**Background**

An operator of small-parts assembly lines needs a compact pneumatic guided slide to shuttle a gripper or workpiece between two end positions. It runs its own machines and pays for their repairs. The maker is a small machine shop for pneumatic equipment.

**Goals**

- Stroke 190 mm. Each end position adjustable inward by at least 5 mm.
- Payload 7 kg, centred and level, with its centre of mass up to 45 mm above the table. Speed 400 mm/s into the end stops.
- At least 60 N available to the load at 5 bar.
- Table sag under payload at mid-stroke: 0.1 mm at most.
- 15 double strokes a minute, two shifts a day.
- Seals replaceable within 30 minutes with hand tools. If another axis pushes the carriage out of place, an operator restores it by hand without spares.
- Position switches can be added later without machining.

**Constraints**

- Volume 3,000 a year. Selling price up to €280. New tooling up to €30,000 in all, which rules out large moulds or dies.
- Space: 355 mm long, 95 mm wide and 45 mm high, including stops and air fittings but not hoses. Mass up to 1.5 kg.
- The bed has four fixing positions on 265 x 30 mm, for M5 screws from above or M6 from below. It is flat within 0.2 mm.
- Tooling bolts to four M5 threads on 30 x 50 mm, the 30 mm along the travel.
- Both air lines are 4 mm tube and must connect at the same end; there is no room to lead a hose to the other.
- Supply up to 7 bar, proof pressure 10.5 bar. The machine provides filtered air, valves and guarding.
- Dusty, unheated hall, -10 to 50 °C. The slide must not leak air onto the workpieces.

# The design

**What has to fit in 355 mm**

The length decides the layout. A rod cylinder needs its own stroke twice, once for the body and once for the rod. That is 380 mm before any end caps, so it is out. A slotted cylinder with a sealing band fits, but its band is a long moving seal beside the workpieces. I choose a closed tube with a free piston inside, and magnets that pull the carriage along through the wall. Only static seals then stand between the air and the room. If another axis shoves the carriage away, the coupling slips and can be pushed back together.

At 5 bar the load needs 60 N. A 12 mm bore gives 113 mm² x 0.5 MPa = 57 N before friction, which is too little. A 15 mm bore gives 177 mm² and 88 N, leaving 28 N for friction and back pressure. At 7 bar it pushes with 124 N, and the coupling must hold that.

**Pulling through the wall**

The tube is drawn stainless 304, which lets the field through. Its wall is 0.8 mm: at proof pressure the hoop stress is 1.05 x 7.5 / 0.8 = 10 MPa, so strength asks for no more, and extra wall would only weaken the pull.

Each side of the coupling has three 5 mm ring magnets between four 2 mm steel yokes. Like poles meet at each yoke, and the outer stack is reversed. The yokes clear the tube by 0.35 mm inside and out, so the poles are 1.5 mm apart. I rate the coupling at 137 N, 10% above full thrust. My estimate is 1.6 mm of lag at 124 N and slip at 165 N. With one magnet and one yoke fewer, three poles in place of four would hold at most three quarters of that, 124 N, with no margin. A pull test has to confirm this.

Acetal wear rings keep the yokes off the tube on both sides.

**Carrying 7 kg without loading the tube**

Two 12 mm shafts, 52 mm apart, carry the table. Payload and carriage put 36 N on each shaft. Over the 252 mm span, taken as simply supported, that gives 36 x 252³ / (48 x 210,000 x 1,000) = 0.06 mm of sag. Shafts of 8 mm would sag 0.28 mm.

A profiled rail with recirculating balls would also do, but the price speaks against it. Four oil-soaked bronze bushes run directly on hard-chromed C45. They sit at the ends of a 60 mm carriage, with centres 48 mm apart.

Three parallel bars on a bed that may be 0.2 mm out of flat would bind if all were held tightly. So the outer magnets sit in a sleeve that floats 0.4 mm each way in the carriage. The shafts guide, and the tube carries no payload.

The carriage block is aluminium 6061. It holds about 90 cm³ of metal, or 0.24 kg. In steel it would weigh 0.7 kg and take the slide over its mass limit by itself.

**Both air lines at one end**

The port plate feeds the near chamber through an M5 port on the tube's axis. For the far chamber I make one guide shaft hollow, with a 4 mm airway. Its air crosses the return plate in a plugged drilling and enters the tube. An outside pipe would need width and could be knocked.

The hollow shaft screws into the return plate with an M8 x 1 stub and is gripped by a slit clamp in the port plate. The solid shaft has an M6 screw at each end. The return plate is 22.5 mm thick to hold the stub and the passage; the port plate needs only 12.5 mm.

**Stopping at 400 mm/s**

Payload and moving parts, 7.4 kg, bring 0.59 J. I estimate the frame's stiffness at 13 kN/mm, so metal on metal would give √(2 x 0.59 x 13,000,000) = 3,900 N. A urethane bumper of about 1.6 kN/mm in each end of the carriage brings this down to about 1,300 N. It gives 0.8 mm and the frame 0.1 mm, and the carriage has 1 mm before it reaches the plate.

M8 x 1 bolts form the stops and set the stroke, 6 mm at each end. The tube occupies the middle, so they stand 26 mm to one side. With the payload's height, that makes each blow twist the carriage. The worst bush sees about 810 N, or 5.6 MPa on 12 x 12 mm, for an instant.

The piston has its own urethane dampers, 2.5 mm clear of the plates at the end of the stroke. Lag and play at full thrust take 2 mm, so the carriage is held firmly on its stop. The coupling slips at 3 mm, so at full stroke a piston that overruns meets its damper first. With the stroke shortened by more than 0.5 mm, the coupling can slip before the damper helps. The piston's energy must be set against the coupling's pull to settle this.

**Making 3,000 a year**

Die casting would spend the tooling money on a few pieces. Instead, both plates and the carriage are sawn from extruded sections. Their feet and table are milled flat, and the bores are cut from those faces. Yokes and spacers are stamped and ground to thickness. Tube, shafts, sleeve, wear rings and piston ends are turned. Bumpers and dampers are small urethane mouldings; lip seals and scrapers are moulded nitrile. Magnets, bushes, circlips, O-rings, screws and flow controls are bought.

**Assembly, hoses and service**

The piston is stacked on its shaft and clamped between two brass ends. The outer stack is closed in its sleeve, and the sleeve is held in the carriage by spacers and circlips. Both shafts and the tube go into the return plate. The carriage slides on, the piston is pushed in until the stacks couple, and the port plate closes the frame.

For service the slide comes off the bed. Once the fittings and one M6 screw are out and the clamp is loosened, the port plate pulls off and the carriage and piston are free. The piston seals stretch out of open grooves, so the stack stays together.

There is no wiring. Two 4 mm hoses leave swivelling flow controls at the fixed port plate, so neither flexes. The centre elbow is turned up 12° to pass its hose over the other.

**Check against the brief**

- Stroke: met, 190 mm, with 6 mm of adjustment at each end.
- Payload and speed: to be tested. The hollow shaft's stub thread is the tight spot, at up to 63 MPa of alternating stress against a limit of 65 by estimate. So thin a margin needs a firmer fatigue sum, or shock absorbers, before release.
- 60 N at 5 bar: to be tested; 88 N before friction.
- Sag: met by calculation, 0.06 mm.
- Duty: to be tested for life.
- Seal change in 30 minutes: to be tested.
- Restoring the coupling by hand: to be tested; I expect 95 N.
- Switches: provided for, with a magnet in the carriage and M3 holes in the plates. Switching is to be tested.
- Space: met, 319 mm long over fittings and stops, 82 mm wide and 40 mm high.
- Mass: met by calculation, about 1.2 kg.
- Bed, table and hose connections: met, all at the given sizes, with both ports at one end. Whether the bushes run free on a bed 0.2 mm out of flat has to be worked out from their play.
- Proof pressure and leakage: to be tested.
- Temperature: missed at the cold end. Near -10 °C the bumpers harden, and lasting duty at full load and speed would overload the stub thread and the port plate's shaft screw. Shock absorbers in the same M8 x 1 threads are the remedy, but aren't in the model yet. The hot end isn't shown: bumpers a third softer would let the carriage reach the plate, so their stiffness at 50 °C must be measured.
- Dust: to be tested. A scraper at each end of the sleeve wipes the tube, but the bushes on the shafts have none. If these wear, they must move inward to make room for wipers.
- Price and tooling: not costed. Plain bushes, extruded sections and small moulds serve both.

Two other weak spots remain. The bumper pocket leaves just under 1 mm of wall to the carriage's side slot; a stress sum must clear it, or the slot become shallower. Nothing brakes the carriage when air is lost, so the slide must be mounted level. The brief's level payload allows that; any other mounting needs a brake.

design.py (build123d, millimetres) builds the pieces and their assembly, and ends with product, the parts list, where each made piece names the folder of its shop programs. Its other words: bodies: what moves as one, the first standing still; joins: how the copies of a body hold; joints: a tree, each at 0 in the pose drawn; stops: copies that meet at the end of a range; couples: gears, screws, belts and cables; order: each copy with the way it comes from, and how far; show: about six seconds of the product at work; stands: false if it is held, hung or bolted down; mounted: what a wall, door or bench holds; along: threaded on before the wire is fixed; tube: a soft hose that may be pinched shut; carries: the load of its use; yearly: how many are made in a year; spec: the ratings, loads, sizes and flows of such a product; drives: what moves each axis; tools: tool points with their payload. Part 1 of 2:

FILE: design.py
"""Guided rodless air slide with a magnetic coupling: 15 mm bore, 190 mm stroke."""
import math

from build123d import *


# The axis
STROKE = 190
BORE = 15
TUBE_D = 16.6
TUBE_Z = 21  # above the mounting face
SHAFT_BORE = 12  # bushes and seats, H7
SHAFT_D = SHAFT_BORE - 0.05  # ground; f7 with its chrome
SHAFT_Y = 26  # hollow shaft on the near side, solid shaft on the far side
SHAFT_Z = 13
STOP_Z = 29
STOP_PROUD = 1  # of the plates' inner faces
BLOCK_L = 60
SPAN = STROKE + BLOCK_L + 2 * STOP_PROUD
LEAD_IN = 0.5
SMALL_CHAMFER = 0.3
EDGE_R = 0.4  # corners of the extruded sections
FACING_STOCK = 0.5  # on the extruded feet and table, which are milled flat before the bores are cut from them
DRILL_POINT = 140
PITCH = {2.5: 0.45, 3: 0.5, 4: 0.7, 5: 0.8, 6: 1, 8: 1}  # metric coarse, and M8 x 1

# End plates
PLATE_W = 75
PLATE_H = 39
PORT_PLATE_T = 12.5
RETURN_PLATE_T = 22.5
RELIEF = 1  # the inner face stands back along its top and bottom edges
RELIEF_H = 5.5
PORT_FOOT = (4, 9, 0.5)  # groove between two flat feet, 3 wide at least: from and to the inner face, depth
RETURN_FOOT = (4, 16.5, 1)
MOUNT_X = 6.5  # from the inner face
MOUNT_Y = 15
MOUNT_D = 5.5  # M5 from above
MOUNT_HEAD_D = 9.5
MOUNT_HEAD_DEPTH = 5
MOUNT_THREAD = 6  # M6 from below
MOUNT_THREAD_DEPTH = 10
MOUNT_CORE_D = 5.3  # of that thread: an M5 passes it as in ISO 273 fine, and the thread still outlasts an M6 8.8
TUBE_SEAT_D = TUBE_D + 0.1
TUBE_SEAT_DEPTH = 5
CORD_ROOM = 0.8  # of its cord, for each O-ring: 20% squeeze
TUBE_CORD = 1.5
TUBE_RING_ID = 16.5
TUBE_GROOVE_D = TUBE_D + 2 * CORD_ROOM * TUBE_CORD
TUBE_GROOVE_AT = 1.5
TUBE_GROOVE_W = 2
SHAFT_SEAT_DEPTH = 3
SHAFT_SCREW = 6  # ISO 4762, one into each end of the solid shaft
SHAFT_SCREW_HOLE = 6.6
SHAFT_SCREW_HEAD_D = 11
SHAFT_SCREW_HEAD_DEPTH = 6.5
PORT_SCREW_L = 16
RETURN_SCREW_L = 25
PORT_THREAD = 5  # M5 x 0.8 air port, for the short studs of ISO 16030
RAIL_THREAD = 3  # for a switch rail on either side
RAIL_THREAD_DEPTH = 5
RAIL_DRILL_DEPTH = 6.5
SLIT_W = 1
CLAMP_SCREW = 4  # ISO 4762
CLAMP_SCREW_L = 12
CLAMP_Z = 28
CLAMP_HOLE = 4.5
CLAMP_HEAD_D = 8
CLAMP_HEAD_DEPTH = 6
CLAMP_THREAD_DEPTH = 19.2  # from the side face
CROSS_X = 17  # air passage across the return plate
CROSS_Z = 16.5
CROSS_DEPTH = 34.5
FEED_D = 4  # from that passage into the tube
FEED_Y = -3.5
FEED_Z = CROSS_Z + 1
FEED_DEPTH = CROSS_X + 1
PLUG_SEAT_D = 8.5
PLUG_SEAT_DEPTH = 3.5
PLUG_THREAD_DEPTH = 8.5  # from the side face

# Tube, shafts and stops
TUBE_PLAY = 0.4  # endways: the shafts set the span
TUBE_L = SPAN + 2 * TUBE_SEAT_DEPTH - TUBE_PLAY
TUBE_LEAD = (0.25, 0.8)  # across and along, for the seals
SOLID_SHAFT_L = SPAN + 2 * SHAFT_SEAT_DEPTH
SHAFT_THREAD_DEPTH = 15
SHAFT_DRILL_DEPTH = 18
HOLLOW_SHAFT_L = PORT_PLATE_T + SPAN + SHAFT_SEAT_DEPTH  # to its shoulder
AIRWAY_D = 4
PORT_THREAD_DEPTH = 6
PORT_DRILL_DEPTH = 9
STUB_THREAD = 8  # M8 x 1
STUB_L = 14
SHOULDER_EDGE = 0.2  # small, to leave the shoulder its width
SHAFT_FLATS = (10, 4)  # across and length, for a spanner; they end up inside the clamp
NECK_D = 6.8
NECK_L = 6  # long, so that it keeps its preload and spares the thread when the carriage strikes a stop
NECK_R = 0.5
NECK_RING_ID = 6.5
NECK_CORD = 1  # thin, to leave the shoulder its width
NECK_SEAT_D = NECK_D + 2 * CORD_ROOM * NECK_CORD
NECK_SEAT_DEPTH = 2.2
STUB_THREAD_DEPTH = SHAFT_SEAT_DEPTH + STUB_L + 1.5
STUB_DRILL_DEPTH = STUB_THREAD_DEPTH + 1.5
STOP_THREAD = 8  # M8 x 1, as on the shock absorbers that may take its place
STOP_OUT = 8  # screwed in by 6 to shorten the stroke, a bolt still stands 2 into its nut
STOP_KEY = 4
STOP_SOCKET = STOP_KEY + 0.05
STOP_KEY_DEPTH = 4
STOP_PILOT_DEPTH = 5
THREAD_CHAMFER = 0.7
NUT_AF = 12
NUT_T = 3

# Carriage
BLOCK_W = 72
BLOCK_BOTTOM = 2
BLOCK_TOP = 40
TOP_CHAMFER = 5.5
BOTTOM_CHAMFER = 6
TOP_GROOVE = (6.5, 16, 1)  # from and to the middle, depth
BOTTOM_GROOVE = (7, 20, 2.5)
SLOT_Z = 25  # T-slot in each side
SLOT_MOUTH = 3.2
SLOT_W = 6
SLOT_LIP = 1.4
SLOT_DEPTH = 4.2
TABLE_THREAD = 5
TABLE_PATTERN = (30, 50)
TABLE_THREAD_DEPTH = 8
TABLE_DRILL_DEPTH = 10.5
BUSH_D = 16  # sintered bronze, pressed flush into each end of one H7 bore; grease lies between the two
BUSH_OVERSIZE = 0.04  # s7, as sold
BUSH_L = 12
BUSH_CHAMFER = 0.4
CENTRE_BORE_D = 28
SPACER_SEAT_D = 30
CLIP_GROOVE_D = 31.4  # DIN 472 for a bore of 30
CLIP_GROOVE_W = 1.3
CLIP_EDGE = 2.1
CLIP_T = 1.2
CLIP_LUG = 4.8
CLIP_B = 3
CLIP_HOLE = 2
CLIP_GAP = 5.5
SPACER_D = SPACER_SEAT_D - 0.2
SPACER_ID = 19.5
SPACER_T = 2  # +-0.02, ground on both faces
SPACER_PLAY = 0.1  # so that the circlip always finds its groove
SPACER_SEAT_DEPTH = CLIP_EDGE + CLIP_GROOVE_W + SPACER_PLAY + SPACER_T
SWITCH_MAGNET_D = 4
SWITCH_MAGNET_T = 3
SWITCH_MAGNET_Z = 19
SWITCH_POCKET_D = SWITCH_MAGNET_D + 0.2
SWITCH_POCKET_DEPTH = 2

# Bumpers: urethane of 65 Shore D, 1.6 kN/mm, pressed flush into each end of the carriage where the stop bolt meets it
BUMPER_POCKET_D = 10
BUMPER_L = 10
BUMPER_FOOT = (BUMPER_POCKET_D + 0.2, 2.5)  # diameter as moulded, length
BUMPER_D = BUMPER_POCKET_D - 0.5  # above the foot, with room to bulge
BUMPER_CORE = (2.5, 7)  # diameter, depth
BUMPER_VENT = 0.3  # depth of a flat on the foot, which lets the air out of the pocket
BUMPER_DRAFT = 1

# Coupling: like poles meet at each yoke, and the outer stack is reversed
MAGNETS = 3
MAGNET_T = 5  # +-0.05, ground as sold
MAGNET_EDGE = 0.3
YOKE_T = 2  # +-0.02, ground on both faces
POLE_PITCH = MAGNET_T + YOKE_T
STACK_L = MAGNETS * POLE_PITCH + YOKE_T
YOKE_GAP = 0.35  # to the tube
YOKE_PLAY = 0.15  # in the sleeve, and on the piston shaft
MAGNET_GAP = 0.4
SLEEVE_ID = 25
SLEEVE_D = CENTRE_BORE_D - 0.8  # it floats, so that the tube takes no payload
SLEEVE_PLAY = 0.2  # endways; 0.6 with the spacers against their circlips, of which all tolerances together take 0.5
CARTRIDGE_L = BLOCK_L - 2 * SPACER_SEAT_DEPTH - SLEEVE_PLAY  # the outer stack and its two wear rings, closed in the sleeve
RING_FLANGE_T = 1.5
FLANGE_GAP = 0.4  # the first wear ring stops on the sleeve's end, and the second on the stack
SLEEVE_L = CARTRIDGE_L - 2 * RING_FLANGE_T - FLANGE_GAP
OUTER_MAGNET = (SLEEVE_ID - 0.2, TUBE_D + 2 * MAGNET_GAP)  # outside, inside
OUTER_YOKE = (SLEEVE_ID - YOKE_PLAY, TUBE_D + 2 * YOKE_GAP)
OUTER_RING_D = SLEEVE_ID - 0.06
OUTER_RING_LAND = (SLEEVE_ID + 0.08, 3)  # diameter, length; pressed into the sleeve, it holds the magnets in
OUTER_RING_ID = TUBE_D + 0.1
OUTER_RING_L = (CARTRIDGE_L - STACK_L) / 2
SCRAPER_SEAT_D = 22
SCRAPER_L = 3.5
LIP_T = 0.8
LIP_PRESS = 0.25  # each lip is drawn as moulded, so far into what it seals on: 16 to 17% squeeze
LIP_ROOT = 1.3
LIP_HEEL = 0.1  # the heel stands clear
LIP_BEVEL = 0.5

# Piston
PISTON_SHAFT_D = 5
PISTON_PILOT_D = PISTON_SHAFT_D + 0.1
PISTON_PILOT_DEPTH = 3
PISTON_THREAD = 4
PISTON_SHANK_L = STACK_L + 2 * PISTON_PILOT_DEPTH - 1  # enters both pilots, and leaves the stack to be clamped
PISTON_STUD_L = 6.5
PISTON_RELIEF = (3.1, 1.5)  # diameter, width
PISTON_THREAD_DEPTH = 11
PISTON_DRILL_DEPTH = 13
INNER_MAGNET = (BORE - 2 * MAGNET_GAP, PISTON_SHAFT_D + 0.2)
INNER_YOKE = (BORE - 2 * YOKE_GAP, PISTON_SHAFT_D + YOKE_PLAY)
PISTON_D = BORE - 0.4
INNER_RING_D = BORE - 0.1
INNER_RING_ID = 12
INNER_RING_L = 4.9
RING_SEAT_D = INNER_RING_ID - 0.06
RING_SEAT_L = 5
SEAL_GROOVE_D = 10
SEAL_GROOVE_AT = 7.5
SEAL_GROOVE_W = 3.5
SEAL_L = 3
FLATS_AF = 13
FLATS_L = 4
NOSE_D = 6
NOSE_L = 2.5
BARB_D = 7  # the damper snaps over it
BARB_L = 1
DAMPER_D = 12
DAMPER_T = NOSE_L + 1
DAMPER_LIP = NOSE_L - BARB_L - 0.1
DAMPER_RECESS_D = BARB_D + 0.5
DAMPER_VENT = (1.5, 0.7)  # width and depth of the slot that keeps the port open
DAMPER_GAP = 2.5  # at a stop: more than lag and play at full thrust, and less than the lag at which the coupling slips
PISTON_END_L = (BLOCK_L - STACK_L) / 2 + STOP_PROUD + TUBE_SEAT_DEPTH - DAMPER_GAP - DAMPER_T  # without its nose

# Flow controls, plug and air lines
GASKET_D = 7.8  # a steel ring takes the tightening, and limits the squeeze of the nitrile lip bonded inside it
GASKET_RING_ID = 6.5
GASKET_T = 0.5
GASKET_SQUEEZE = 0.12
GASKET_WEB = 0.2
FITTING_THREAD_L = 3.5
FITTING_BORE = 2.5
STEM_D = 6
STEM_COLLAR = (8, 1)  # diameter, height
STEM_HEX = (7, 2)  # across flats, height
STEM_H = 18
STEM_NECK_D = 4
ELBOW_D = 9
ELBOW_TOP = 13.5
BARREL_D = 8.4
BARREL_Z = 8.5
BARREL_L = 15.5
BUTTON = (8, 17, 18.5)  # diameter, from and to the stem's axis
BUTTON_SHANK = (6, 11)  # diameter, from the stem's axis
NEEDLE_D = 2.5
NEEDLE_TIP_Z = 10
NEEDLE_NUT = (6, 2)  # across flats, height
KNOB_D = 5
KNOB_L = 3.5
KNOB_RIBS = 16
NEEDLE_TOP = 24
PLUG_HEAD = (8, 2.5)  # diameter, height
PLUG_KEY = 2.5
PLUG_THREAD_L = 3
HOSE_D = 4
HOSE_ID = 2.5
HOSE_START = 5.5  # from the stem's axis
HOSE_STRAIGHT = 41
CENTRE_SWIVEL = 12  # upward, over the other flow control
NEAR_SWIVEL = -10
CENTRE_HOSE_WAY = [(1, -61, 9), (3, -90, 2), (6, -120, -8), (9, -152, -14)]  # from its elbow
NEAR_HOSE_WAY = [(1, -67, -10), (5, -97, -10.5), (11, -126, -10.5)]
MARKER_D = 4.6
MARKER_ID = HOSE_D - 0.2  # as sold; it stretches onto the tube
MARKER_L = 12.5
MARKER_AT = 27
TAG = (10.5, 6.5, 0.2)  # adhesive, one over each port
TAG_Y = (0, -32)

# Places along the slide, from the port plate's outer face
PORT_FACE = PORT_PLATE_T
RETURN_FACE = PORT_FACE + SPAN
LENGTH = RETURN_FACE + RETURN_PLATE_T
BLOCK_X = RETURN_FACE - STOP_PROUD - BLOCK_L / 2

UP = (Align.CENTER, Align.CENTER, Align.MIN)
DOWN = (Align.CENTER, Align.CENTER, Align.MAX)
SIDES = (-1, 1)


def face(origin, outward):
    return Plane(origin=origin, z_dir=outward).location


def half_section(points):
    """The half section of a round piece, from (radius, z) points."""
    with BuildSketch(Plane.XZ) as section:
        with BuildLine():
            Polyline(*points, close=True)
        make_face()
    return section.sketch


def hexagon(across_flats, z=0):
    with BuildSketch(Plane.XY.offset(z)) as section:
        RegularPolygon(across_flats / 2, 6, major_radius=False)
    return section.sketch


def point_length(d):
    return d / 2 / math.tan(math.radians(DRILL_POINT / 2))


def core(thread):
    """The tap drill."""
    return round(thread - PITCH[thread], 1)


def counterbore(d, depth, lead_in=0):
    Cylinder(d / 2, depth, align=DOWN, mode=Mode.SUBTRACT)
    if lead_in:
        Cone(d / 2, d / 2 + lead_in, lead_in, align=DOWN, mode=Mode.SUBTRACT)


def drilled(d, depth):
    counterbore(d, depth)
    with Locations((0, 0, -depth)):
        Cone(0, d / 2, point_length(d), align=DOWN, mode=Mode.SUBTRACT)


def tapped(thread, depth, drill_depth):
    drilled(core(thread), drill_depth)
    counterbore(thread, depth)


def ring_groove(d, at, width):
    with Locations((0, 0, -at)):
        counterbore(d, width)


def rims(part, radius):
    return [e for e in part.edges().filter_by(GeomType.CIRCLE) if abs(e.radius - radius) < 1e-4]


# Frame


def plate_section(way, thickness, foot):
    """The extruded section of an end plate, with stock under its feet. Its inner face is x = 0, and it reaches toward way."""
    start, end, depth = foot
    low = -FACING_STOCK
    outline = [(RELIEF, low), (start + low, low), (start + depth, depth), (end - depth, depth), (end - low, low), (thickness, low), (thickness, PLATE_H),
               (RELIEF, PLATE_H), (RELIEF, PLATE_H - RELIEF_H + RELIEF), (0, PLATE_H - RELIEF_H), (0, RELIEF_H), (RELIEF, RELIEF_H - RELIEF)]
    with BuildSketch(Plane.XZ) as section:
        with BuildLine():
            Polyline(*[(way * x, z) for x, z in outline], close=True)
        make_face()
        fillet(section.vertices(), EDGE_R)
    return section.sketch


def plate_cuts(way, thickness, foot):
    """What both end plates have: faced feet, the seats of tube and solid shaft, and the stop, mounting and rail holes."""
    inward, outward = (-way, 0, 0), (way, 0, 0)
    split(bisect_by=Plane.XY, keep=Keep.TOP)
    with Locations(face((0, 0, TUBE_Z), inward)):
        counterbore(TUBE_SEAT_D, TUBE_SEAT_DEPTH, SMALL_CHAMFER)
        ring_groove(TUBE_GROOVE_D, TUBE_GROOVE_AT, TUBE_GROOVE_W)
    with Locations(face((0, SHAFT_Y, SHAFT_Z), inward)):
        counterbore(SHAFT_BORE, SHAFT_SEAT_DEPTH, LEAD_IN)
        counterbore(SHAFT_SCREW_HOLE, thickness)
    with Locations(face((way * thickness, SHAFT_Y, SHAFT_Z), outward)):
        counterbore(SHAFT_SCREW_HEAD_D, SHAFT_SCREW_HEAD_DEPTH, SMALL_CHAMFER)
    with Locations(face((0, SHAFT_Y, STOP_Z), inward)):
        counterbore(STOP_THREAD, thickness)
    for side in SIDES:
        with Locations((way * MOUNT_X, side * MOUNT_Y, PLATE_H)):
            counterbore(MOUNT_HEAD_D, MOUNT_HEAD_DEPTH)
            counterbore(MOUNT_D, PLATE_H)
        with Locations(face((way * MOUNT_X, side * MOUNT_Y, 0), (0, 0, -1))):
            counterbore(MOUNT_THREAD, MOUNT_THREAD_DEPTH, lead_in=foot[2])
        with Locations(face((way * MOUNT_X, side * PLATE_W / 2, TUBE_Z), (0, side, 0))):
            tapped(RAIL_THREAD, RAIL_THREAD_DEPTH, RAIL_DRILL_DEPTH)


def make_port_plate():
    with BuildPart() as plate:
        extrude(plate_section(-1, PORT_PLATE_T, PORT_FOOT), PLATE_W / 2, both=True)
        plate_cuts(-1, PORT_PLATE_T, PORT_FOOT)
        with Locations(face((0, 0, TUBE_Z), (1, 0, 0))):
            counterbore(PORT_THREAD, PORT_PLATE_T)
        # Slit clamp for the hollow shaft
        with Locations(face((0, -SHAFT_Y, SHAFT_Z), (1, 0, 0))):
            counterbore(SHAFT_BORE, PORT_PLATE_T, LEAD_IN)
        with Locations(face((-MOUNT_X, -PLATE_W / 2, CLAMP_Z), (0, -1, 0))):
            counterbore(CLAMP_HEAD_D, CLAMP_HEAD_DEPTH, SMALL_CHAMFER)
            counterbore(CLAMP_HOLE, PLATE_W / 2 - SHAFT_Y)
            counterbore(CLAMP_SCREW, CLAMP_THREAD_DEPTH)
            counterbore(core(CLAMP_SCREW), PLATE_W / 2 - MOUNT_Y)
        with Locations((0, -SHAFT_Y, SHAFT_Z)):
            Box(3 * PORT_PLATE_T, SLIT_W, PLATE_H, align=UP, mode=Mode.SUBTRACT)
    return plate.part


def make_return_plate():
    with BuildPart() as plate:
        extrude(plate_section(1, RETURN_PLATE_T, RETURN_FOOT), PLATE_W / 2, both=True)
        plate_cuts(1, RETURN_PLATE_T, RETURN_FOOT)
        # The hollow shaft screws in against its shoulder, with an O-ring in its neck
        with Locations(face((0, -SHAFT_Y, SHAFT_Z), (-1, 0, 0))):
            counterbore(SHAFT_BORE, SHAFT_SEAT_DEPTH, LEAD_IN)
            tapped(STUB_THREAD, STUB_THREAD_DEPTH, STUB_DRILL_DEPTH)
            with Locations((0, 0, -SHAFT_SEAT_DEPTH)):
                counterbore(NECK_SEAT_D, NECK_SEAT_DEPTH, SMALL_CHAMFER)
        # Its air crosses to the tube; a plug shuts the mouth of the drilling
        with Locations(face((CROSS_X, -PLATE_W / 2, CROSS_Z), (0, -1, 0))):
            counterbore(PLUG_SEAT_D, PLUG_SEAT_DEPTH, SMALL_CHAMFER)
            tapped(PORT_THREAD, PLUG_THREAD_DEPTH, CROSS_DEPTH)
        with Locations(face((0, FEED_Y, FEED_Z), (-1, 0, 0))):
            drilled(FEED_D, FEED_DEPTH)
    return plate.part


def tube_profile():
    across, along = TUBE_LEAD
    inner, outer = BORE / 2, TUBE_D / 2
    return [(inner + across, 0), (outer - across, 0), (outer, along), (outer, TUBE_L - along),
            (outer - across, TUBE_L), (inner + across, TUBE_L), (inner, TUBE_L - along), (inner, along)]


def make_cylinder_tube():
    with BuildPart() as tube:
        revolve(half_section(tube_profile()), Axis.Z)
    return tube.part


def make_solid_shaft():
    with BuildPart() as shaft:
        Cylinder(SHAFT_D / 2, SOLID_SHAFT_L, align=UP)
        chamfer(rims(shaft, SHAFT_D / 2), LEAD_IN)
        with Locations(face((0, 0, 0), (0, 0, -1)), (0, 0, SOLID_SHAFT_L)):
            tapped(SHAFT_SCREW, SHAFT_THREAD_DEPTH, SHAFT_DRILL_DEPTH)
    return shaft.part


def make_hollow_shaft():
    across, flats_l = SHAFT_FLATS
    with BuildPart() as shaft:
        Cylinder(SHAFT_D / 2, HOLLOW_SHAFT_L, align=UP)
        chamfer(shaft.faces().sort_by(Axis.Z)[0].edges(), LEAD_IN)
        chamfer(shaft.faces().sort_by(Axis.Z)[-1].edges(), SHOULDER_EDGE)
        with Locations(*[(0, s * (across + SHAFT_D) / 2, 0) for s in SIDES]):
            Box(SHAFT_D, SHAFT_D, flats_l, align=UP, mode=Mode.SUBTRACT)
        with Locations((0, 0, HOLLOW_SHAFT_L)):
            Cylinder(NECK_D / 2, NECK_L, align=UP)
        with Locations((0, 0, HOLLOW_SHAFT_L + NECK_L)):
            Cylinder(STUB_THREAD / 2, STUB_L - NECK_L, align=UP)
        chamfer(shaft.faces().sort_by(Axis.Z)[-1].edges(), THREAD_CHAMFER)
        fillet(rims(shaft, NECK_D / 2), NECK_R)
        with Locations(face((0, 0, 0), (0, 0, -1))):
            counterbore(AIRWAY_D, HOLLOW_SHAFT_L + STUB_L)
            tapped(PORT_THREAD, PORT_THREAD_DEPTH, PORT_DRILL_DEPTH)
    return shaft.part


def stop_length(plate_thickness):
    return STOP_PROUD + plate_thickness + STOP_OUT


def stop_bolt(length):
    """Its flat tip is z = 0."""
    with BuildPart() as bolt:
        Cylinder(STOP_THREAD / 2, length, align=UP)
        chamfer(rims(bolt, STOP_THREAD / 2), THREAD_CHAMFER)
        with Locations((0, 0, length)):
            drilled(STOP_KEY, STOP_PILOT_DEPTH)
        extrude(hexagon(STOP_SOCKET, length), -STOP_KEY_DEPTH, mode=Mode.SUBTRACT)
    return bolt.part


def make_short_stop_bolt():
    return stop_bolt(stop_length(PORT_PLATE_T))


def make_long_stop_bolt():
    return stop_bolt(stop_length(RETURN_PLATE_T))


# Carriage


def block_section():
    """The extruded section of the carriage, with stock on its table and the holes for tube and shafts."""
    side, high = BLOCK_W / 2, BLOCK_TOP + FACING_STOCK
    top_from, top_to, top_depth = TOP_GROOVE
    low_from, low_to, low_depth = BOTTOM_GROOVE
    slot = [(side, SLOT_MOUTH / 2), (side - SLOT_LIP, SLOT_MOUTH / 2), (side - SLOT_LIP, SLOT_W / 2), (side - SLOT_DEPTH, SLOT_W / 2)]
    half = [(top_from - FACING_STOCK, high), (top_from + top_depth, BLOCK_TOP - top_depth), (top_to - top_depth, BLOCK_TOP - top_depth), (top_to + FACING_STOCK, high),
            (side - TOP_CHAMFER - FACING_STOCK, high), (side, BLOCK_TOP - TOP_CHAMFER),
            *[(y, SLOT_Z + z) for y, z in slot], *[(y, SLOT_Z - z) for y, z in reversed(slot)],
            (side, BLOCK_BOTTOM + BOTTOM_CHAMFER), (side - BOTTOM_CHAMFER, BLOCK_BOTTOM),
            (low_to, BLOCK_BOTTOM), (low_to - low_depth, BLOCK_BOTTOM + low_depth), (low_from + low_depth, BLOCK_BOTTOM + low_depth), (low_from, BLOCK_BOTTOM)]
    with BuildSketch(Plane.YZ) as section:
        with BuildLine():
            Polyline(*half, *[(-y, z) for y, z in reversed(half)], close=True)
        make_face()
        fillet(section.vertices(), EDGE_R)
        with Locations(*[(s * SHAFT_Y, SHAFT_Z) for s in SIDES]):
            Circle(BUSH_D / 2, mode=Mode.SUBTRACT)
        with Locations((0, TUBE_Z)):
            Circle(CENTRE_BORE_D / 2, mode=Mode.SUBTRACT)
    return section.sketch


def make_carriage_block():
    with BuildPart() as block:
        extrude(block_section(), BLOCK_L / 2, both=True)
        split(bisect_by=Plane.XY.offset(BLOCK_TOP), keep=Keep.BOTTOM)
        for end in SIDES:
            with Locations(face((end * BLOCK_L / 2, 0, TUBE_Z), (end, 0, 0))):
                counterbore(SPACER_SEAT_D, SPACER_SEAT_DEPTH, SMALL_CHAMFER)
                ring_groove(CLIP_GROOVE_D, CLIP_EDGE, CLIP_GROOVE_W)
                with Locations((0, 0, -SPACER_SEAT_DEPTH)):
                    counterbore(CENTRE_BORE_D, BLOCK_L / 2, SMALL_CHAMFER)
            with Locations(*[face((end * BLOCK_L / 2, s * SHAFT_Y, SHAFT_Z), (end, 0, 0)) for s in SIDES]):
                counterbore(BUSH_D, BLOCK_L / 2, LEAD_IN)
            with Locations(face((end * BLOCK_L / 2, SHAFT_Y, STOP_Z), (end, 0, 0))):
                counterbore(BUMPER_POCKET_D, BUMPER_L, SMALL_CHAMFER)
        with Locations((0, 0, BLOCK_TOP)):
            with GridLocations(*TABLE_PATTERN, 2, 2):
                tapped(TABLE_THREAD, TABLE_THREAD_DEPTH, TABLE_DRILL_DEPTH)
        with Locations(face((0, -BLOCK_W / 2, SWITCH_MAGNET_Z), (0, -1, 0))):
            counterbore(SWITCH_POCKET_D, SWITCH_POCKET_DEPTH, SMALL_CHAMFER)
    return block.part


def make_bumper():
    """It stands on its pocket's floor at z = 0."""
    (foot_d, foot_l), (core_d, core_depth) = BUMPER_FOOT, BUMPER_CORE
    slope = math.tan(math.radians(BUMPER_DRAFT))
    with BuildPart() as bumper:
        Cylinder(foot_d / 2, foot_l, align=UP)
        with Locations((0, 0, foot_l)):
            Cone(BUMPER_D / 2, BUMPER_D / 2 - slope * (BUMPER_L - foot_l), BUMPER_L - foot_l, align=UP)
        faces = bumper.faces().sort_by(Axis.Z)
        chamfer(faces[0].edges(), LEAD_IN)
        chamfer(faces[-1].edges(), SMALL_CHAMFER)
        Cone(core_d / 2, core_d / 2 - slope * core_depth, core_depth, align=UP, mode=Mode.SUBTRACT)
        with Locations((0, foot_d - BUMPER_VENT, 0)):
            Box(foot_d, foot_d, foot_l, align=UP, mode=Mode.SUBTRACT)
    return bumper.part


def plain_ring(outside, inside, length, edge=0):
    with BuildPart() as ring:
        with BuildSketch():
            Circle(outside / 2)
            Circle(inside / 2, mode=Mode.SUBTRACT)
        extrude(amount=length)
        if edge:
            chamfer(ring.edges().filter_by(GeomType.CIRCLE), edge)
    return ring.part


def make_sleeve():
    return plain_ring(SLEEVE_D, SLEEVE_ID, SLEEVE_L, SMALL_CHAMFER)


def make_spacer():
    return plain_ring(SPACER_D, SPACER_ID, SPACER_T)


def make_outer_yoke():
    return plain_ring(*OUTER_YOKE, YOKE_T)


def outer_ring_outline():
    """Pilot, press land and flange, as (radius, z) points."""
    land_d, land_l = OUTER_RING_LAND
    flange = OUTER_RING_L - RING_FLANGE_T
    return [(OUTER_RING_D / 2 - SMALL_CHAMFER, 0), (OUTER_RING_D / 2, SMALL_CHAMFER), (OUTER_RING_D / 2, flange - land_l - LEAD_IN),
            (land_d / 2, flange - land_l), (land_d / 2, flange), (SLEEVE_D / 2, flange), (SLEEVE_D / 2, OUTER_RING_L)]


def make_outer_wear_ring():
    """It lies against the stack at z = 0, closes the sleeve, and holds the scraper in its flanged end."""
    with BuildPart() as ring:
        revolve(half_section([(0, 0), *outer_ring_outline(), (0, OUTER_RING_L)]), Axis.Z)
        chamfer(ring.faces().sort_by(Axis.Z)[-1].edges(), SMALL_CHAMFER)
        with Locations((0, 0, OUTER_RING_L)):
            counterbore(OUTER_RING_ID, OUTER_RING_L)
            counterbore(SCRAPER_SEAT_D, SCRAPER_L, SMALL_CHAMFER)
        chamfer(rims(ring, OUTER_RING_ID / 2), SMALL_CHAMFER)
    return ring.part


def lip_profile(inside, outside, length):
    """A U-section between two diameters, its heel at z = 0 and its lips open toward +z."""
    heel_in, heel_out = inside / 2 + LIP_HEEL, outside / 2 - LIP_HEEL
    lip_in, lip_out, edge = inside / 2 - LIP_PRESS, outside / 2 + LIP_PRESS, length - LIP_BEVEL
    return [(heel_in, 0), (heel_out, 0), (lip_out, edge), (heel_out, length), (lip_out - LIP_T, length), (heel_out - LIP_T, LIP_ROOT),
            (heel_in + LIP_T, LIP_ROOT), (lip_in + LIP_T, length), (heel_in, length), (lip_in, edge)]


def make_scraper():
    with BuildPart() as scraper:
        revolve(half_section(lip_profile(TUBE_D, SCRAPER_SEAT_D, SCRAPER_L)), Axis.Z)
    return scraper.part


# Piston


def make_piston_shaft():
    relief_d, relief_w = PISTON_RELIEF
    with BuildPart() as shaft:
        Cylinder(PISTON_SHAFT_D / 2, PISTON_SHANK_L)
        chamfer(rims(shaft, PISTON_SHAFT_D / 2), SMALL_CHAMFER)
        Cylinder(relief_d / 2, PISTON_SHANK_L + 2 * relief_w)
        with Locations(*[face((0, 0, s * (PISTON_SHANK_L / 2 + relief_w)), (0, 0, s)) for s in SIDES]):
            Cylinder(PISTON_THREAD / 2, PISTON_STUD_L - relief_w, align=UP)
        tips = shaft.faces().sort_by(Axis.Z)
        chamfer(tips[0].edges() + tips[-1].edges(), LEAD_IN)
    return shaft.part


def make_piston_end():
    """It clamps the stack at z = 0, and carries a wear ring, a seal and, on its barbed nose, a damper."""
    with BuildPart() as end:
        Cylinder(RING_SEAT_D / 2, RING_SEAT_L, align=UP)
        with Locations((0, 0, RING_SEAT_L)):
            Cylinder(PISTON_D / 2, PISTON_END_L - RING_SEAT_L, align=UP)
        faces = end.faces().sort_by(Axis.Z)
        chamfer(faces[0].edges() + faces[-1].edges(), LEAD_IN)
        with BuildSketch(Plane.XY.offset(SEAL_GROOVE_AT)):
            Circle(BORE / 2)
            Circle(SEAL_GROOVE_D / 2, mode=Mode.SUBTRACT)
        extrude(amount=SEAL_GROOVE_W, mode=Mode.SUBTRACT)
        with Locations(face((0, 0, 0), (0, 0, -1))):
            counterbore(PISTON_PILOT_D, PISTON_PILOT_DEPTH, SMALL_CHAMFER)
            tapped(PISTON_THREAD, PISTON_THREAD_DEPTH, PISTON_DRILL_DEPTH)
        with Locations((0, 0, PISTON_END_L + NOSE_L)):
            Cylinder(NOSE_D / 2, NOSE_L, align=DOWN)
            Cylinder(BARB_D / 2, BARB_L, align=DOWN)
        chamfer(end.faces().sort_by(Axis.Z)[-1].edges(), LEAD_IN)
        with Locations(*[(0, s * (FLATS_AF + BORE) / 2, PISTON_END_L) for s in SIDES]):
            Box(BORE, BORE, FLATS_L, align=DOWN, mode=Mode.SUBTRACT)
    return end.part


def make_inner_yoke():
    return plain_ring(*INNER_YOKE, YOKE_T)


def make_inner_wear_ring():
    return plain_ring(INNER_RING_D, INNER_RING_ID, INNER_RING_L, SMALL_CHAMFER)


def make_piston_seal():
    with BuildPart() as seal:
        revolve(half_section(lip_profile(SEAL_GROOVE_D, BORE, SEAL_L)), Axis.Z)
    return seal.part


def make_damper():
    with BuildPart() as damper:
        Cylinder(DAMPER_D / 2, DAMPER_T, align=UP)
        chamfer(damper.faces().sort_by(Axis.Z)[-1].edges(), LEAD_IN)
        with Locations(face((0, 0, 0), (0, 0, -1))):
            counterbore(NOSE_D, DAMPER_T, SMALL_CHAMFER)
        with Locations((0, 0, DAMPER_T)):
            counterbore(DAMPER_RECESS_D, DAMPER_T - DAMPER_LIP)
            Box(DAMPER_D, *DAMPER_VENT, align=DOWN, mode=Mode.SUBTRACT)
    return damper.part


# Bought pieces


def socket_screw(d, length):
    """ISO 4762."""
    head, key = {4: (7, 3), 6: (10, 5)}[d]
    with BuildPart() as screw:
        Cylinder(head / 2, d, align=UP)
        Cylinder(d / 2, length, align=DOWN)
        faces = screw.faces().sort_by(Axis.Z)
        chamfer(faces[0].edges() + faces[-1].edges(), d / 10)
        extrude(hexagon(key, d), -0.55 * d, mode=Mode.SUBTRACT)
    return screw.part


def make_port_screw():
    return socket_screw(SHAFT_SCREW, PORT_SCREW_L)


def make_return_screw():
    return socket_screw(SHAFT_SCREW, RETURN_SCREW_L)


def make_clamp_screw():
    return socket_screw(CLAMP_SCREW, CLAMP_SCREW_L)


def hexagon_nut(across_flats, height, thread):
    flat, corner = across_flats / 2, across_flats * 0.6
    drop = (corner - flat) * math.tan(math.radians(30))
    with BuildPart() as nut:
        extrude(hexagon(across_flats), height)
        revolve(half_section([(thread / 2, 0), (flat - 0.1, 0), (corner, drop), (corner, height - drop), (flat - 0.1, height), (thread / 2, height)]), Axis.Z, mode=Mode.INTERSECT)
    return nut.part


def make_lock_nut():
    return hexagon_nut(NUT_AF, NUT_T, STOP_THREAD)


def o_ring(inside, cord):
    with BuildPart() as ring:
        Torus((inside + cord) / 2, cord / 2)
    return ring.part


def make_tube_o_ring():
    return o_ring(TUBE_RING_ID, TUBE_CORD)


def make_shaft_o_ring():
    return o_ring(NECK_RING_ID, NECK_CORD)


def make_bush():
    return plain_ring(BUSH_D + BUSH_OVERSIZE, SHAFT_BORE, BUSH_L, BUSH_CHAMFER)


def make_outer_magnet():
    return plain_ring(*OUTER_MAGNET, MAGNET_T, MAGNET_EDGE)


def make_inner_magnet():
    return plain_ring(*INNER_MAGNET, MAGNET_T, MAGNET_EDGE)


def make_switch_magnet():
    with BuildPart() as magnet:
        Cylinder(SWITCH_MAGNET_D / 2, SWITCH_MAGNET_T, align=UP)
        chamfer(rims(magnet, SWITCH_MAGNET_D / 2), 0.2)
    return magnet.part


def make_circlip():
    """DIN 472, as it lies in its groove."""
    outer = CLIP_GROOVE_D / 2
    reach, across = outer - CLIP_LUG + CLIP_HOLE, CLIP_GAP / 2 + CLIP_HOLE
    turn = math.asin(across / reach)
    with BuildPart() as ring:
        with BuildSketch() as flat:
            Circle(outer + CLIP_B)
            with Locations((0, -0.2 * CLIP_B)):
                Circle(outer - 0.8 * CLIP_B, mode=Mode.SUBTRACT)
            with Locations(Location((0, 0, 0), (0, 0, math.degrees(turn)))):
                with Locations((-CLIP_GAP / 4, -outer)):
                    Rectangle(2 * CLIP_HOLE + CLIP_GAP / 2, 2 * CLIP_LUG)
            mirror(about=Plane.YZ)
            Circle(outer, mode=Mode.INTERSECT)
            Rectangle(CLIP_GAP, 2 * outer, align=(Align.CENTER, Align.MAX), mode=Mode.SUBTRACT)
            fillet(flat.vertices(), 0.2 * CLIP_B)
            with Locations(*[(s * across, -reach * math.cos(turn)) for s in SIDES]):
                Circle(CLIP_HOLE / 2, mode=Mode.SUBTRACT)
        extrude(amount=CLIP_T)
    return ring.part


def make_gasket_ring():
    return plain_ring(GASKET_D, GASKET_RING_ID, GASKET_T)


def make_gasket():
    """The lip as sold, thicker than its ring; it bulges into the room beside its web."""
    inner, outer = PORT_THREAD / 2, GASKET_RING_ID / 2
    step = (outer - inner) / 5
    half = [(inner, GASKET_WEB), (inner + step, GASKET_T + GASKET_SQUEEZE), (inner + 3 * step, GASKET_T + GASKET_SQUEEZE), (outer - step, GASKET_WEB), (outer, GASKET_WEB)]
    with BuildPart() as lip:
        revolve(half_section([*[(r, (GASKET_T - t) / 2) for r, t in half], *[(r, (GASKET_T + t) / 2) for r, t in reversed(half)]]), Axis.Z)
    return lip.part


def make_plug():
    head_d, head_h = PLUG_HEAD
    with BuildPart() as plug:
        Cylinder(head_d / 2, head_h, align=UP)
        Cylinder(PORT_THREAD / 2, GASKET_T + PLUG_THREAD_L, align=DOWN)
        faces = plug.faces().sort_by(Axis.Z)
        chamfer(faces[0].edges() + faces[-1].edges(), LEAD_IN)
        extrude(hexagon(PLUG_KEY, head_h), -head_h, mode=Mode.SUBTRACT)
    return plug.part


def along_barrel(start):
    """A flow control stands on its port along z, and its tube leaves along x."""
    return face((start, 0, BARREL_Z), (1, 0, 0))


def make_flow_control_stem():
    with BuildPart() as stem:
        with Locations((0, 0, GASKET_T)):
            Cylinder(PORT_THREAD / 2, GASKET_T + FITTING_THREAD_L, align=DOWN)
            chamfer(stem.faces().sort_by(Axis.Z)[0].edges(), LEAD_IN)
            Cylinder(STEM_COLLAR[0] / 2, STEM_COLLAR[1], align=UP)
            Cylinder(STEM_D / 2, ELBOW_TOP - GASKET_T, align=UP)
        extrude(hexagon(STEM_HEX[0], ELBOW_TOP), STEM_HEX[1])
        Cylinder(STEM_NECK_D / 2, STEM_H, align=UP)
        Cylinder(FITTING_BORE / 2, 2 * STEM_H, mode=Mode.SUBTRACT)
        with Locations(along_barrel(0)):
            Cylinder(FITTING_BORE / 2 - 0.1, STEM_D, align=UP, mode=Mode.SUBTRACT)
    return stem.part


def make_flow_control_body():
    bottom = GASKET_T + STEM_COLLAR[1]
    with BuildPart() as body:
        with Locations((0, 0, bottom)):
            Cylinder(ELBOW_D / 2, ELBOW_TOP - bottom, align=UP)
        chamfer(rims(body, ELBOW_D / 2), SMALL_CHAMFER)
        with Locations(along_barrel(0)):
            Cylinder(BARREL_D / 2, BARREL_L, align=UP)
        chamfer(body.faces().sort_by(Axis.X)[-1].edges(), SMALL_CHAMFER)
        Cylinder(STEM_D / 2, ELBOW_TOP, align=UP, mode=Mode.SUBTRACT)
        with Locations(along_barrel(BARREL_L)):
            counterbore(BUTTON_SHANK[0], BARREL_L - BUTTON_SHANK[1] + 1)
            counterbore(HOSE_D, BARREL_L - HOSE_START)
            counterbore(FITTING_BORE, BARREL_L)
    return body.part


def make_flow_control_button():
    d, start, end = BUTTON
    with BuildPart() as button:
        with Locations(along_barrel(end)):
            Cylinder(d / 2, end - start, align=DOWN)
            chamfer(rims(button, d / 2), SMALL_CHAMFER)
            Cylinder(BUTTON_SHANK[0] / 2, end - BUTTON_SHANK[1], align=DOWN)
            counterbore(HOSE_D, end, SMALL_CHAMFER)
    return button.part


def make_flow_control_needle():
    with BuildPart() as needle:
        with BuildSketch(Plane.XY.offset(NEEDLE_TOP)):
            Circle(KNOB_D / 2)
            with PolarLocations(KNOB_D / 2, KNOB_RIBS):
                Rectangle(0.4, 0.4, rotation=45, mode=Mode.SUBTRACT)
        extrude(amount=-KNOB_L)
        with Locations((0, 0, NEEDLE_TOP)):
            Cylinder(NEEDLE_D / 2, NEEDLE_TOP - NEEDLE_TIP_Z - NEEDLE_D, align=DOWN)
        with Locations((0, 0, NEEDLE_TIP_Z)):
            Cone(NEEDLE_D / 6, NEEDLE_D / 2, NEEDLE_D, align=UP)
    return needle.part


def make_flow_control_nut():
    return hexagon_nut(*NEEDLE_NUT, NEEDLE_D)


def heading(swivel):
    """The way that a tube leaves its elbow."""
    return Vector(0, -math.cos(math.radians(swivel)), math.sin(math.radians(swivel)))


def air_tube(swivel, way):
    out = heading(swivel)
    with BuildPart() as hose:
        with BuildLine() as path:
            Line(out * HOSE_START, out * HOSE_STRAIGHT)
            Spline(out * HOSE_STRAIGHT, *way, tangents=(out, Vector(way[-1]) - Vector(way[-2])))
        with BuildSketch(Plane(origin=out * HOSE_START, z_dir=out)):
            Circle(HOSE_D / 2)
            Circle(HOSE_ID / 2, mode=Mode.SUBTRACT)
        sweep(path=path.line)
    return hose.part


def make_centre_air_tube():
    return air_tube(CENTRE_SWIVEL, CENTRE_HOSE_WAY)


def make_near_air_tube():
    return air_tube(NEAR_SWIVEL, NEAR_HOSE_WAY)


def make_tube_marker():
    return plain_ring(MARKER_D, MARKER_ID, MARKER_L)


def make_port_tag():
    with BuildPart() as tag:
        with BuildSketch():
            RectangleRounded(TAG[0], TAG[1], 0.5)
        extrude(amount=TAG[2])
    return tag.part


def on_axis(x, way=1, y=0, z=TUBE_Z):
    """A round piece's place: its own z along the slide, toward way."""
    return Location((x, y, z), (0, 90 * way, 0))


def near_side(x, depth, z, width=PLATE_W):
    """A place in a hole of the near side, its own z pointing out."""
    return Location((x, depth - width / 2, z), (90, 0, 0))

if __name__ == "__main__":
    PORTS = [Plane(origin=(0, y, z), x_dir=heading(swivel), z_dir=(-1, 0, 0)).location
             for y, z, swivel in ((0, TUBE_Z, CENTRE_SWIVEL), (-SHAFT_Y, SHAFT_Z, NEAR_SWIVEL))]
    FACES = ((PORT_FACE, -1), (RETURN_FACE, 1))
    YOKES = [on_axis(BLOCK_X - STACK_L / 2 + k * POLE_PITCH) for k in range(MAGNETS + 1)]
    RINGS = [place * Pos(0, 0, YOKE_T) for place in YOKES[:-1]]
    STACK_ENDS = [on_axis(BLOCK_X + s * STACK_L / 2, s) for s in SIDES]
    BLOCK_ENDS = [on_axis(BLOCK_X + s * BLOCK_L / 2, s) for s in SIDES]
    PLUG_SEAT = near_side(RETURN_FACE + CROSS_X, PLUG_SEAT_DEPTH, CROSS_Z)
    bush = make_bush()

    assembly = Compound(children=[
        Location((PORT_FACE, 0, 0)) * make_port_plate(),  # Port plate-1
        Location((RETURN_FACE, 0, 0)) * make_return_plate(),  # Return plate-1
        on_axis(PORT_FACE + SPAN / 2 - TUBE_L / 2) * make_cylinder_tube(),  # Cylinder tube-1
        *[on_axis(x + way * (TUBE_GROOVE_AT + TUBE_GROOVE_W / 2)) * make_tube_o_ring() for x, way in FACES],  # Tube O-ring
        on_axis(PORT_FACE - SHAFT_SEAT_DEPTH, 1, SHAFT_Y, SHAFT_Z) * make_solid_shaft(),  # Solid shaft-1
        on_axis(0, 1, -SHAFT_Y, SHAFT_Z) * make_hollow_shaft(),  # Hollow shaft-1
        on_axis(HOLLOW_SHAFT_L + NECK_SEAT_DEPTH / 2, 1, -SHAFT_Y, SHAFT_Z) * make_shaft_o_ring(),  # Shaft O-ring-1
        on_axis(SHAFT_SCREW_HEAD_DEPTH, -1, SHAFT_Y, SHAFT_Z) * make_port_screw(),  # Port screw-1
        on_axis(LENGTH - SHAFT_SCREW_HEAD_DEPTH, 1, SHAFT_Y, SHAFT_Z) * make_return_screw(),  # Return screw-1
        near_side(PORT_FACE - MOUNT_X, CLAMP_HEAD_DEPTH, CLAMP_Z) * make_clamp_screw(),  # Clamp screw-1
        PLUG_SEAT * Pos(0, 0, GASKET_T) * make_plug(),  # Plug-1
        *[place * make_gasket() for place in (*PORTS, PLUG_SEAT)],  # Gasket
        *[place * make_gasket_ring() for place in (*PORTS, PLUG_SEAT)],  # Gasket ring
        on_axis(PORT_FACE + STOP_PROUD, -1, SHAFT_Y, STOP_Z) * make_short_stop_bolt(),  # Short stop bolt-1
        on_axis(RETURN_FACE - STOP_PROUD, 1, SHAFT_Y, STOP_Z) * make_long_stop_bolt(),  # Long stop bolt-1
        *[on_axis(x, way, SHAFT_Y, STOP_Z) * Rot(0, 0, 30) * make_lock_nut() for x, way in ((0, -1), (LENGTH, 1))],  # Lock nut
        Location((BLOCK_X, 0, 0)) * make_carriage_block(),  # Carriage block-1
        *[on_axis(BLOCK_X + end * BLOCK_L / 2, -end, s * SHAFT_Y, SHAFT_Z) * bush for end in SIDES for s in SIDES],  # Bush
        near_side(BLOCK_X, SWITCH_POCKET_DEPTH, SWITCH_MAGNET_Z, BLOCK_W) * make_switch_magnet(),  # Switch magnet-1
        *[on_axis(BLOCK_X + end * (BLOCK_L / 2 - BUMPER_L), end, SHAFT_Y, STOP_Z) * make_bumper() for end in SIDES],  # Bumper
        on_axis(BLOCK_X - CARTRIDGE_L / 2 + RING_FLANGE_T) * make_sleeve(),  # Sleeve-1
        *[place * make_outer_yoke() for place in YOKES],  # Outer yoke
        *[place * make_outer_magnet() for place in RINGS],  # Outer magnet
        *[place * make_outer_wear_ring() for place in STACK_ENDS],  # Outer wear ring
        *[place * Pos(0, 0, OUTER_RING_L - SCRAPER_L) * make_scraper() for place in STACK_ENDS],  # Scraper
        *[place * Pos(0, 0, -SPACER_SEAT_DEPTH) * make_spacer() for place in BLOCK_ENDS],  # Spacer
        *[place * Pos(0, 0, -CLIP_EDGE - CLIP_GROOVE_W) * make_circlip() for place in BLOCK_ENDS],  # Circlip
        on_axis(BLOCK_X) * make_piston_shaft(),  # Piston shaft-1
        *[place * make_inner_yoke() for place in YOKES],  # Inner yoke
        *[place * make_inner_magnet() for place in RINGS],  # Inner magnet
        *[place * make_piston_end() for place in STACK_ENDS],  # Piston end
        *[place * Pos(0, 0, RING_SEAT_L - INNER_RING_L) * make_inner_wear_ring() for place in STACK_ENDS],  # Inner wear ring
        *[place * Pos(0, 0, SEAL_GROOVE_AT) * make_piston_seal() for place in STACK_ENDS],  # Piston seal
        *[place * Pos(0, 0, PISTON_END_L) * make_damper() for place in STACK_ENDS],  # Damper
        *[port * make_flow_control_stem() for port in PORTS],  # Flow control stem
        *[port * make_flow_control_body() for port in PORTS],  # Flow control body
        *[port * make_flow_control_button() for port in PORTS],  # Flow control button
        *[port * make_flow_control_needle() for port in PORTS],  # Flow control needle
        *[port * Pos(0, 0, STEM_H) * make_flow_control_nut() for port in PORTS],  # Flow control nut
        Location((-BARREL_Z, 0, TUBE_Z)) * make_centre_air_tube(),  # Centre air tube-1
        Location((-BARREL_Z, -SHAFT_Y, SHAFT_Z)) * make_near_air_tube(),  # Near air tube-1
        *[port * along_barrel(MARKER_AT) * make_tube_marker() for port in PORTS],  # Tube marker
        *[Location(((PORT_PLATE_T - RELIEF) / 2, y, PLATE_H)) * make_port_tag() for y in TAG_Y],  # Port tag
    ])


def made(folder, material, finish, *threads):
    return {"folder": folder, "material": material, "finish": finish, **({"threads": list(threads)} if threads else {})}


def bought(name, material, finish, grams, *threads):
    return {"bought": name, "material": material, "finish": finish, "grams": grams, **({"threads": list(threads)} if threads else {})}


def thread(male, d, start, end):
    """From start to end: two points, or two heights on the piece's own axis."""
    start, end = (p if isinstance(p, list) else [0, 0, p] for p in (start, end))
    return {"male": male, "d": d, "pitch": PITCH[d], "from": start, "to": end}


def copies(name, count):
    return [f"{name}-{k + 1}" for k in range(count)]


def put(names, way, travel):
    return {"put": names.split(", "), "from": list(way), "travel": travel}


def stack_steps(which):
    """Yokes and magnets in turn, from the port end."""
    names = [f"{which} {kind}-{k + 1}" for k in range(MAGNETS + 1) for kind in ("yoke", "magnet")]
    return [put(name, RIGHT, BLOCK_L) for name in names[:-1]]


def flow_control(k):
    return ", ".join(f"Flow control {part}-{k}" for part in ("stem", "body", "button", "needle", "nut"))


LEFT, RIGHT, NEAR, ABOVE = (-1, 0, 0), (1, 0, 0), (0, -1, 0), (0, 0, 1)
ALUMINIUM, ANODISED = "aluminium 6061-T6", "anodised aluminium"
FLOW_CONTROL = "elbow flow control M5, 4 mm push-in, meter-out, 10 bar"
GASKET = "bonded seal M5, 5 x 7.8 x 0.5, stainless steel ring with nitrile lip, 10 bar"
AIR_TUBE = "polyurethane air tube 4 x 2.5, 10 bar"
PAYLOAD_KG = 7
RATED_BAR, HIGHEST_BAR = 5, 7
COUPLING_N = 137
PISTON_AREA = math.pi * BORE ** 2 / 4
RATED_N, HIGHEST_N = (round(PISTON_AREA * bar / 10) for bar in (RATED_BAR, HIGHEST_BAR))
SPEED = 400
WORK_N = 60  # left for the load at 5 bar, after friction and back pressure
KNOCK_N = 4000  # proof load of a stop bolt in its plate, three times the hardest blow through a bumper
PISTON_TIP = PISTON_SHANK_L / 2 + PISTON_STUD_L

# Supply: filtered air at 1.8 to 7 bar from the machine's five-port valve, 25 l/min of free air at 400 mm/s and 5 bar.
# Centre air tube > flow control > port plate > left chamber: the carriage runs to the return plate.
# Near air tube > flow control > hollow shaft > cross drilling > right chamber: it runs to the port plate.
# The slide has no electrics. The machine's dump valve is its stop, and the machine guards the nip between carriage and plates.
# Tightening, in N m: hollow shaft 10, shaft screws 7, stop nuts 1.7, clamp screw and flow controls 1.5, plug 1, piston ends 0.6.
product = {
    "name": "Guided rodless air slide, 15 mm bore, 190 mm stroke",
    "yearly": 3000,
    "pieces": {
        "Port plate": made("port_plate", ALUMINIUM, ANODISED, thread(False, STOP_THREAD, [0, SHAFT_Y, STOP_Z], [-PORT_PLATE_T, SHAFT_Y, STOP_Z])),
        "Return plate": made("return_plate", ALUMINIUM, ANODISED, thread(False, STOP_THREAD, [0, SHAFT_Y, STOP_Z], [RETURN_PLATE_T, SHAFT_Y, STOP_Z]),
                             thread(False, STUB_THREAD, [SHAFT_SEAT_DEPTH + NECK_SEAT_DEPTH, -SHAFT_Y, SHAFT_Z], [STUB_THREAD_DEPTH, -SHAFT_Y, SHAFT_Z])),
        "Cylinder tube": made("cylinder_tube", "stainless steel 304", "polished stainless steel"),
        "Solid shaft": made("solid_shaft", "steel C45", "chrome"),
        "Hollow shaft": made("hollow_shaft", "steel C45", "chrome", thread(True, STUB_THREAD, HOLLOW_SHAFT_L + NECK_L, HOLLOW_SHAFT_L + STUB_L)),
        "Short stop bolt": made("short_stop_bolt", "alloy steel 42CrMo4", "zinc steel", thread(True, STOP_THREAD, 0, stop_length(PORT_PLATE_T))),
        "Long stop bolt": made("long_stop_bolt", "alloy steel 42CrMo4", "zinc steel", thread(True, STOP_THREAD, 0, stop_length(RETURN_PLATE_T))),
        "Carriage block": made("carriage_block", ALUMINIUM, ANODISED),
        "Bumper": made("bumper", "TPU", "black plastic"),
        "Sleeve": made("sleeve", ALUMINIUM, "aluminium"),
        "Spacer": made("spacer", "steel DC01", "zinc steel"),
        "Outer yoke": made("outer_yoke", "steel DC01", "zinc steel"),
        "Inner yoke": made("inner_yoke", "steel DC01", "zinc steel"),
        "Outer wear ring": made("outer_wear_ring", "acetal (POM)", "white plastic"),
        "Inner wear ring": made("inner_wear_ring", "acetal (POM)", "white plastic"),
        "Scraper": made("scraper", "rubber NBR", "black rubber"),
        "Piston seal": made("piston_seal", "rubber NBR", "black rubber"),
        "Damper": made("damper", "TPU", "#d9b25a plastic"),
        "Piston shaft": made("piston_shaft", "stainless steel 303", "stainless steel",
                             *[thread(True, PISTON_THREAD, s * (PISTON_SHANK_L / 2 + PISTON_RELIEF[1]), s * PISTON_TIP) for s in SIDES]),
        "Piston end": made("piston_end", "brass C360", "brass", thread(False, PISTON_THREAD, PISTON_PILOT_DEPTH, PISTON_THREAD_DEPTH)),
        "Port screw": {"bought": f"ISO4762 M{SHAFT_SCREW}x{PORT_SCREW_L}", "finish": "nickel"},
        "Return screw": {"bought": f"ISO4762 M{SHAFT_SCREW}x{RETURN_SCREW_L}", "finish": "nickel"},
        "Clamp screw": {"bought": f"ISO4762 M{CLAMP_SCREW}x{CLAMP_SCREW_L}", "finish": "nickel"},
        "Lock nut": bought("thin lock nut M8x1, hexagon 12, 3 thick", "mild steel S235", "zinc steel", 1.7, thread(False, STOP_THREAD, 0, NUT_T)),
        "Tube O-ring": {"bought": f"ORING {TUBE_RING_ID}x{TUBE_CORD}", "material": "rubber NBR"},
        "Shaft O-ring": {"bought": f"ORING {NECK_RING_ID}x{NECK_CORD}", "material": "rubber NBR"},
        "Switch magnet": {"bought": f"MAGNET {SWITCH_MAGNET_D}x{SWITCH_MAGNET_T}"},
        "Bush": bought("sintered bronze bush 12 x 16 x 12", "sintered bronze SINT-A50, oil-soaked", "bronze, brass-coloured", 6.97),
        "Circlip": bought("bore circlip DIN 472 30 x 1.2, groove 31.4 x 1.3", "spring steel", "blackened spring steel", 1.95),
        "Outer magnet": bought("ring magnet 24.8 x 17.4 x 5, magnetised along, neodymium N40", "neodymium magnet", "nickel", 9.2),
        "Inner magnet": bought("ring magnet 14.2 x 5.2 x 5, magnetised along, neodymium N40", "neodymium magnet", "nickel", 5.1),
        "Plug": bought("blanking plug M5, hexagon socket 2.5", "brass", "nickel", 1.5, thread(True, PORT_THREAD, 0, -GASKET_T - PLUG_THREAD_L)),
        "Gasket": bought(GASKET, "rubber NBR", "black rubber", 0.007),
        "Gasket ring": bought(GASKET, "stainless steel 304", "stainless steel", 0.058),
        "Flow control stem": bought(FLOW_CONTROL, "brass", "nickel", 4.3, thread(True, PORT_THREAD, GASKET_T, -FITTING_THREAD_L), thread(False, NEEDLE_D, ELBOW_TOP, STEM_H)),
        "Flow control body": bought(FLOW_CONTROL, "pbt", "#dcd8d0 plastic", 1.6),
        "Flow control button": bought(FLOW_CONTROL, "pom", "light grey plastic", 0.3),
        "Flow control needle": bought(FLOW_CONTROL, "brass", "#6b6558 nickel", 0.9, thread(True, NEEDLE_D, NEEDLE_TIP_Z + NEEDLE_D, NEEDLE_TOP - KNOB_L)),
        "Flow control nut": bought(FLOW_CONTROL, "brass", "#6b6558 nickel", 0.4, thread(False, NEEDLE_D, 0, NEEDLE_NUT[1])),
        "Centre air tube": {**bought(AIR_TUBE, "TPU", "black plastic", 1.4), "tube": HOSE_D},
        "Near air tube": {**bought(AIR_TUBE, "TPU", "black plastic", 1.1), "tube": HOSE_D},
        "Tube marker": bought("marker sleeve for 4 mm tube, 12.5 long", "soft PVC", "white plastic", 0.07),
        "Port tag": bought("self-adhesive port tag 10.5 x 6.5", "PET", "black plastic", 0.02),
    },
    # The sleeve and its stack float 0.4 sideways and 0.6 endways in the block, and are counted to its body
    "bodies": {
        "frame": ["Return plate-1"],
        "carriage": ["Carriage block-1", *copies("Bush", 4), *copies("Bumper", 2), "Switch magnet-1", "Sleeve-1", *copies("Outer yoke", MAGNETS + 1),
                     *copies("Outer magnet", MAGNETS), *copies("Outer wear ring", 2), *copies("Scraper", 2), *copies("Spacer", 2), *copies("Circlip", 2)],
        "piston": ["Piston shaft-1", *copies("Inner yoke", MAGNETS + 1), *copies("Inner magnet", MAGNETS), *copies("Piston end", 2),
                     *copies("Inner wear ring", 2), *copies("Piston seal", 2), *copies("Damper", 2)],
    },
    "joins": [
        ["Hollow shaft-1", "Port plate-1", "clamp"],  # this also keeps its stub from unscrewing
        *[[bush, "Carriage block-1", "press"] for bush in copies("Bush", 4)],
        *[[bumper, "Carriage block-1", "press"] for bumper in copies("Bumper", 2)],
        *[[ring, "Sleeve-1", "press"] for ring in copies("Outer wear ring", 2)],
        *[[clip, "Carriage block-1", "snap"] for clip in copies("Circlip", 2)],
        ["Switch magnet-1", "Carriage block-1", "glue"],
        *[[f"Damper-{k}", f"Piston end-{k}", "snap"] for k in (1, 2)],
        *[[tag, "Port plate-1", "glue"] for tag in copies("Port tag", 2)],
        ["Tube marker-1", "Centre air tube-1", "press"],
        ["Tube marker-2", "Near air tube-1", "press"],
        *[[end, "Piston shaft-1", "glue"] for end in copies("Piston end", 2)],
        *[[screw, "Solid shaft-1", "glue"] for screw in ("Port screw-1", "Return screw-1")],
        ["Clamp screw-1", "Port plate-1", "glue"],
        ["Centre air tube-1", "Flow control body-1", "clamp"],
        ["Near air tube-1", "Flow control body-2", "clamp"],
    ],
    # The piston is also free to turn, the elbows swivel, and stop bolts and needles are set under lock nuts; only the slides are listed
    "joints": [{"name": name, "type": "slide", "on": "frame", "moves": name, "at": [BLOCK_X, 0, TUBE_Z], "axis": list(LEFT), "range": [0, STROKE]}
               for name in ("piston", "carriage")],
    "couples": [{"follows": "carriage", "drive": "piston", "ratio": 1, "between": ["Outer yoke-3", "Inner yoke-3"]}],
    # The full payload at full speed, 0.6 J, presses a bumper in by 0.8 with 1300 N, and the carriage stays clear of the plate. Full thrust presses it in by 0.08.
    # The coupling holds the piston at the same stops; its dampers catch it if it overruns.
    "stops": [{"joint": "carriage", "at": 0, "between": ["Bumper-2", "Long stop bolt-1"]},
              {"joint": "carriage", "at": STROKE, "between": ["Bumper-1", "Short stop bolt-1"]}],
    "drives": [{"joint": "piston", "by": ["Cylinder tube-1", "Piston end-1"], "rated": RATED_N, "peak": HIGHEST_N, "speed": SPEED, "brake": False}],  # before friction
    "tools": [{"on": "Carriage block-1", "at": [BLOCK_X, 0, BLOCK_TOP], "payload_kg": PAYLOAD_KG}],
    "carries": [{"on": ["Carriage block-1"], "newtons": round(PAYLOAD_KG * 9.81)}],
    "stands": False,
    "mounted": ["Port plate-1", "Return plate-1"],
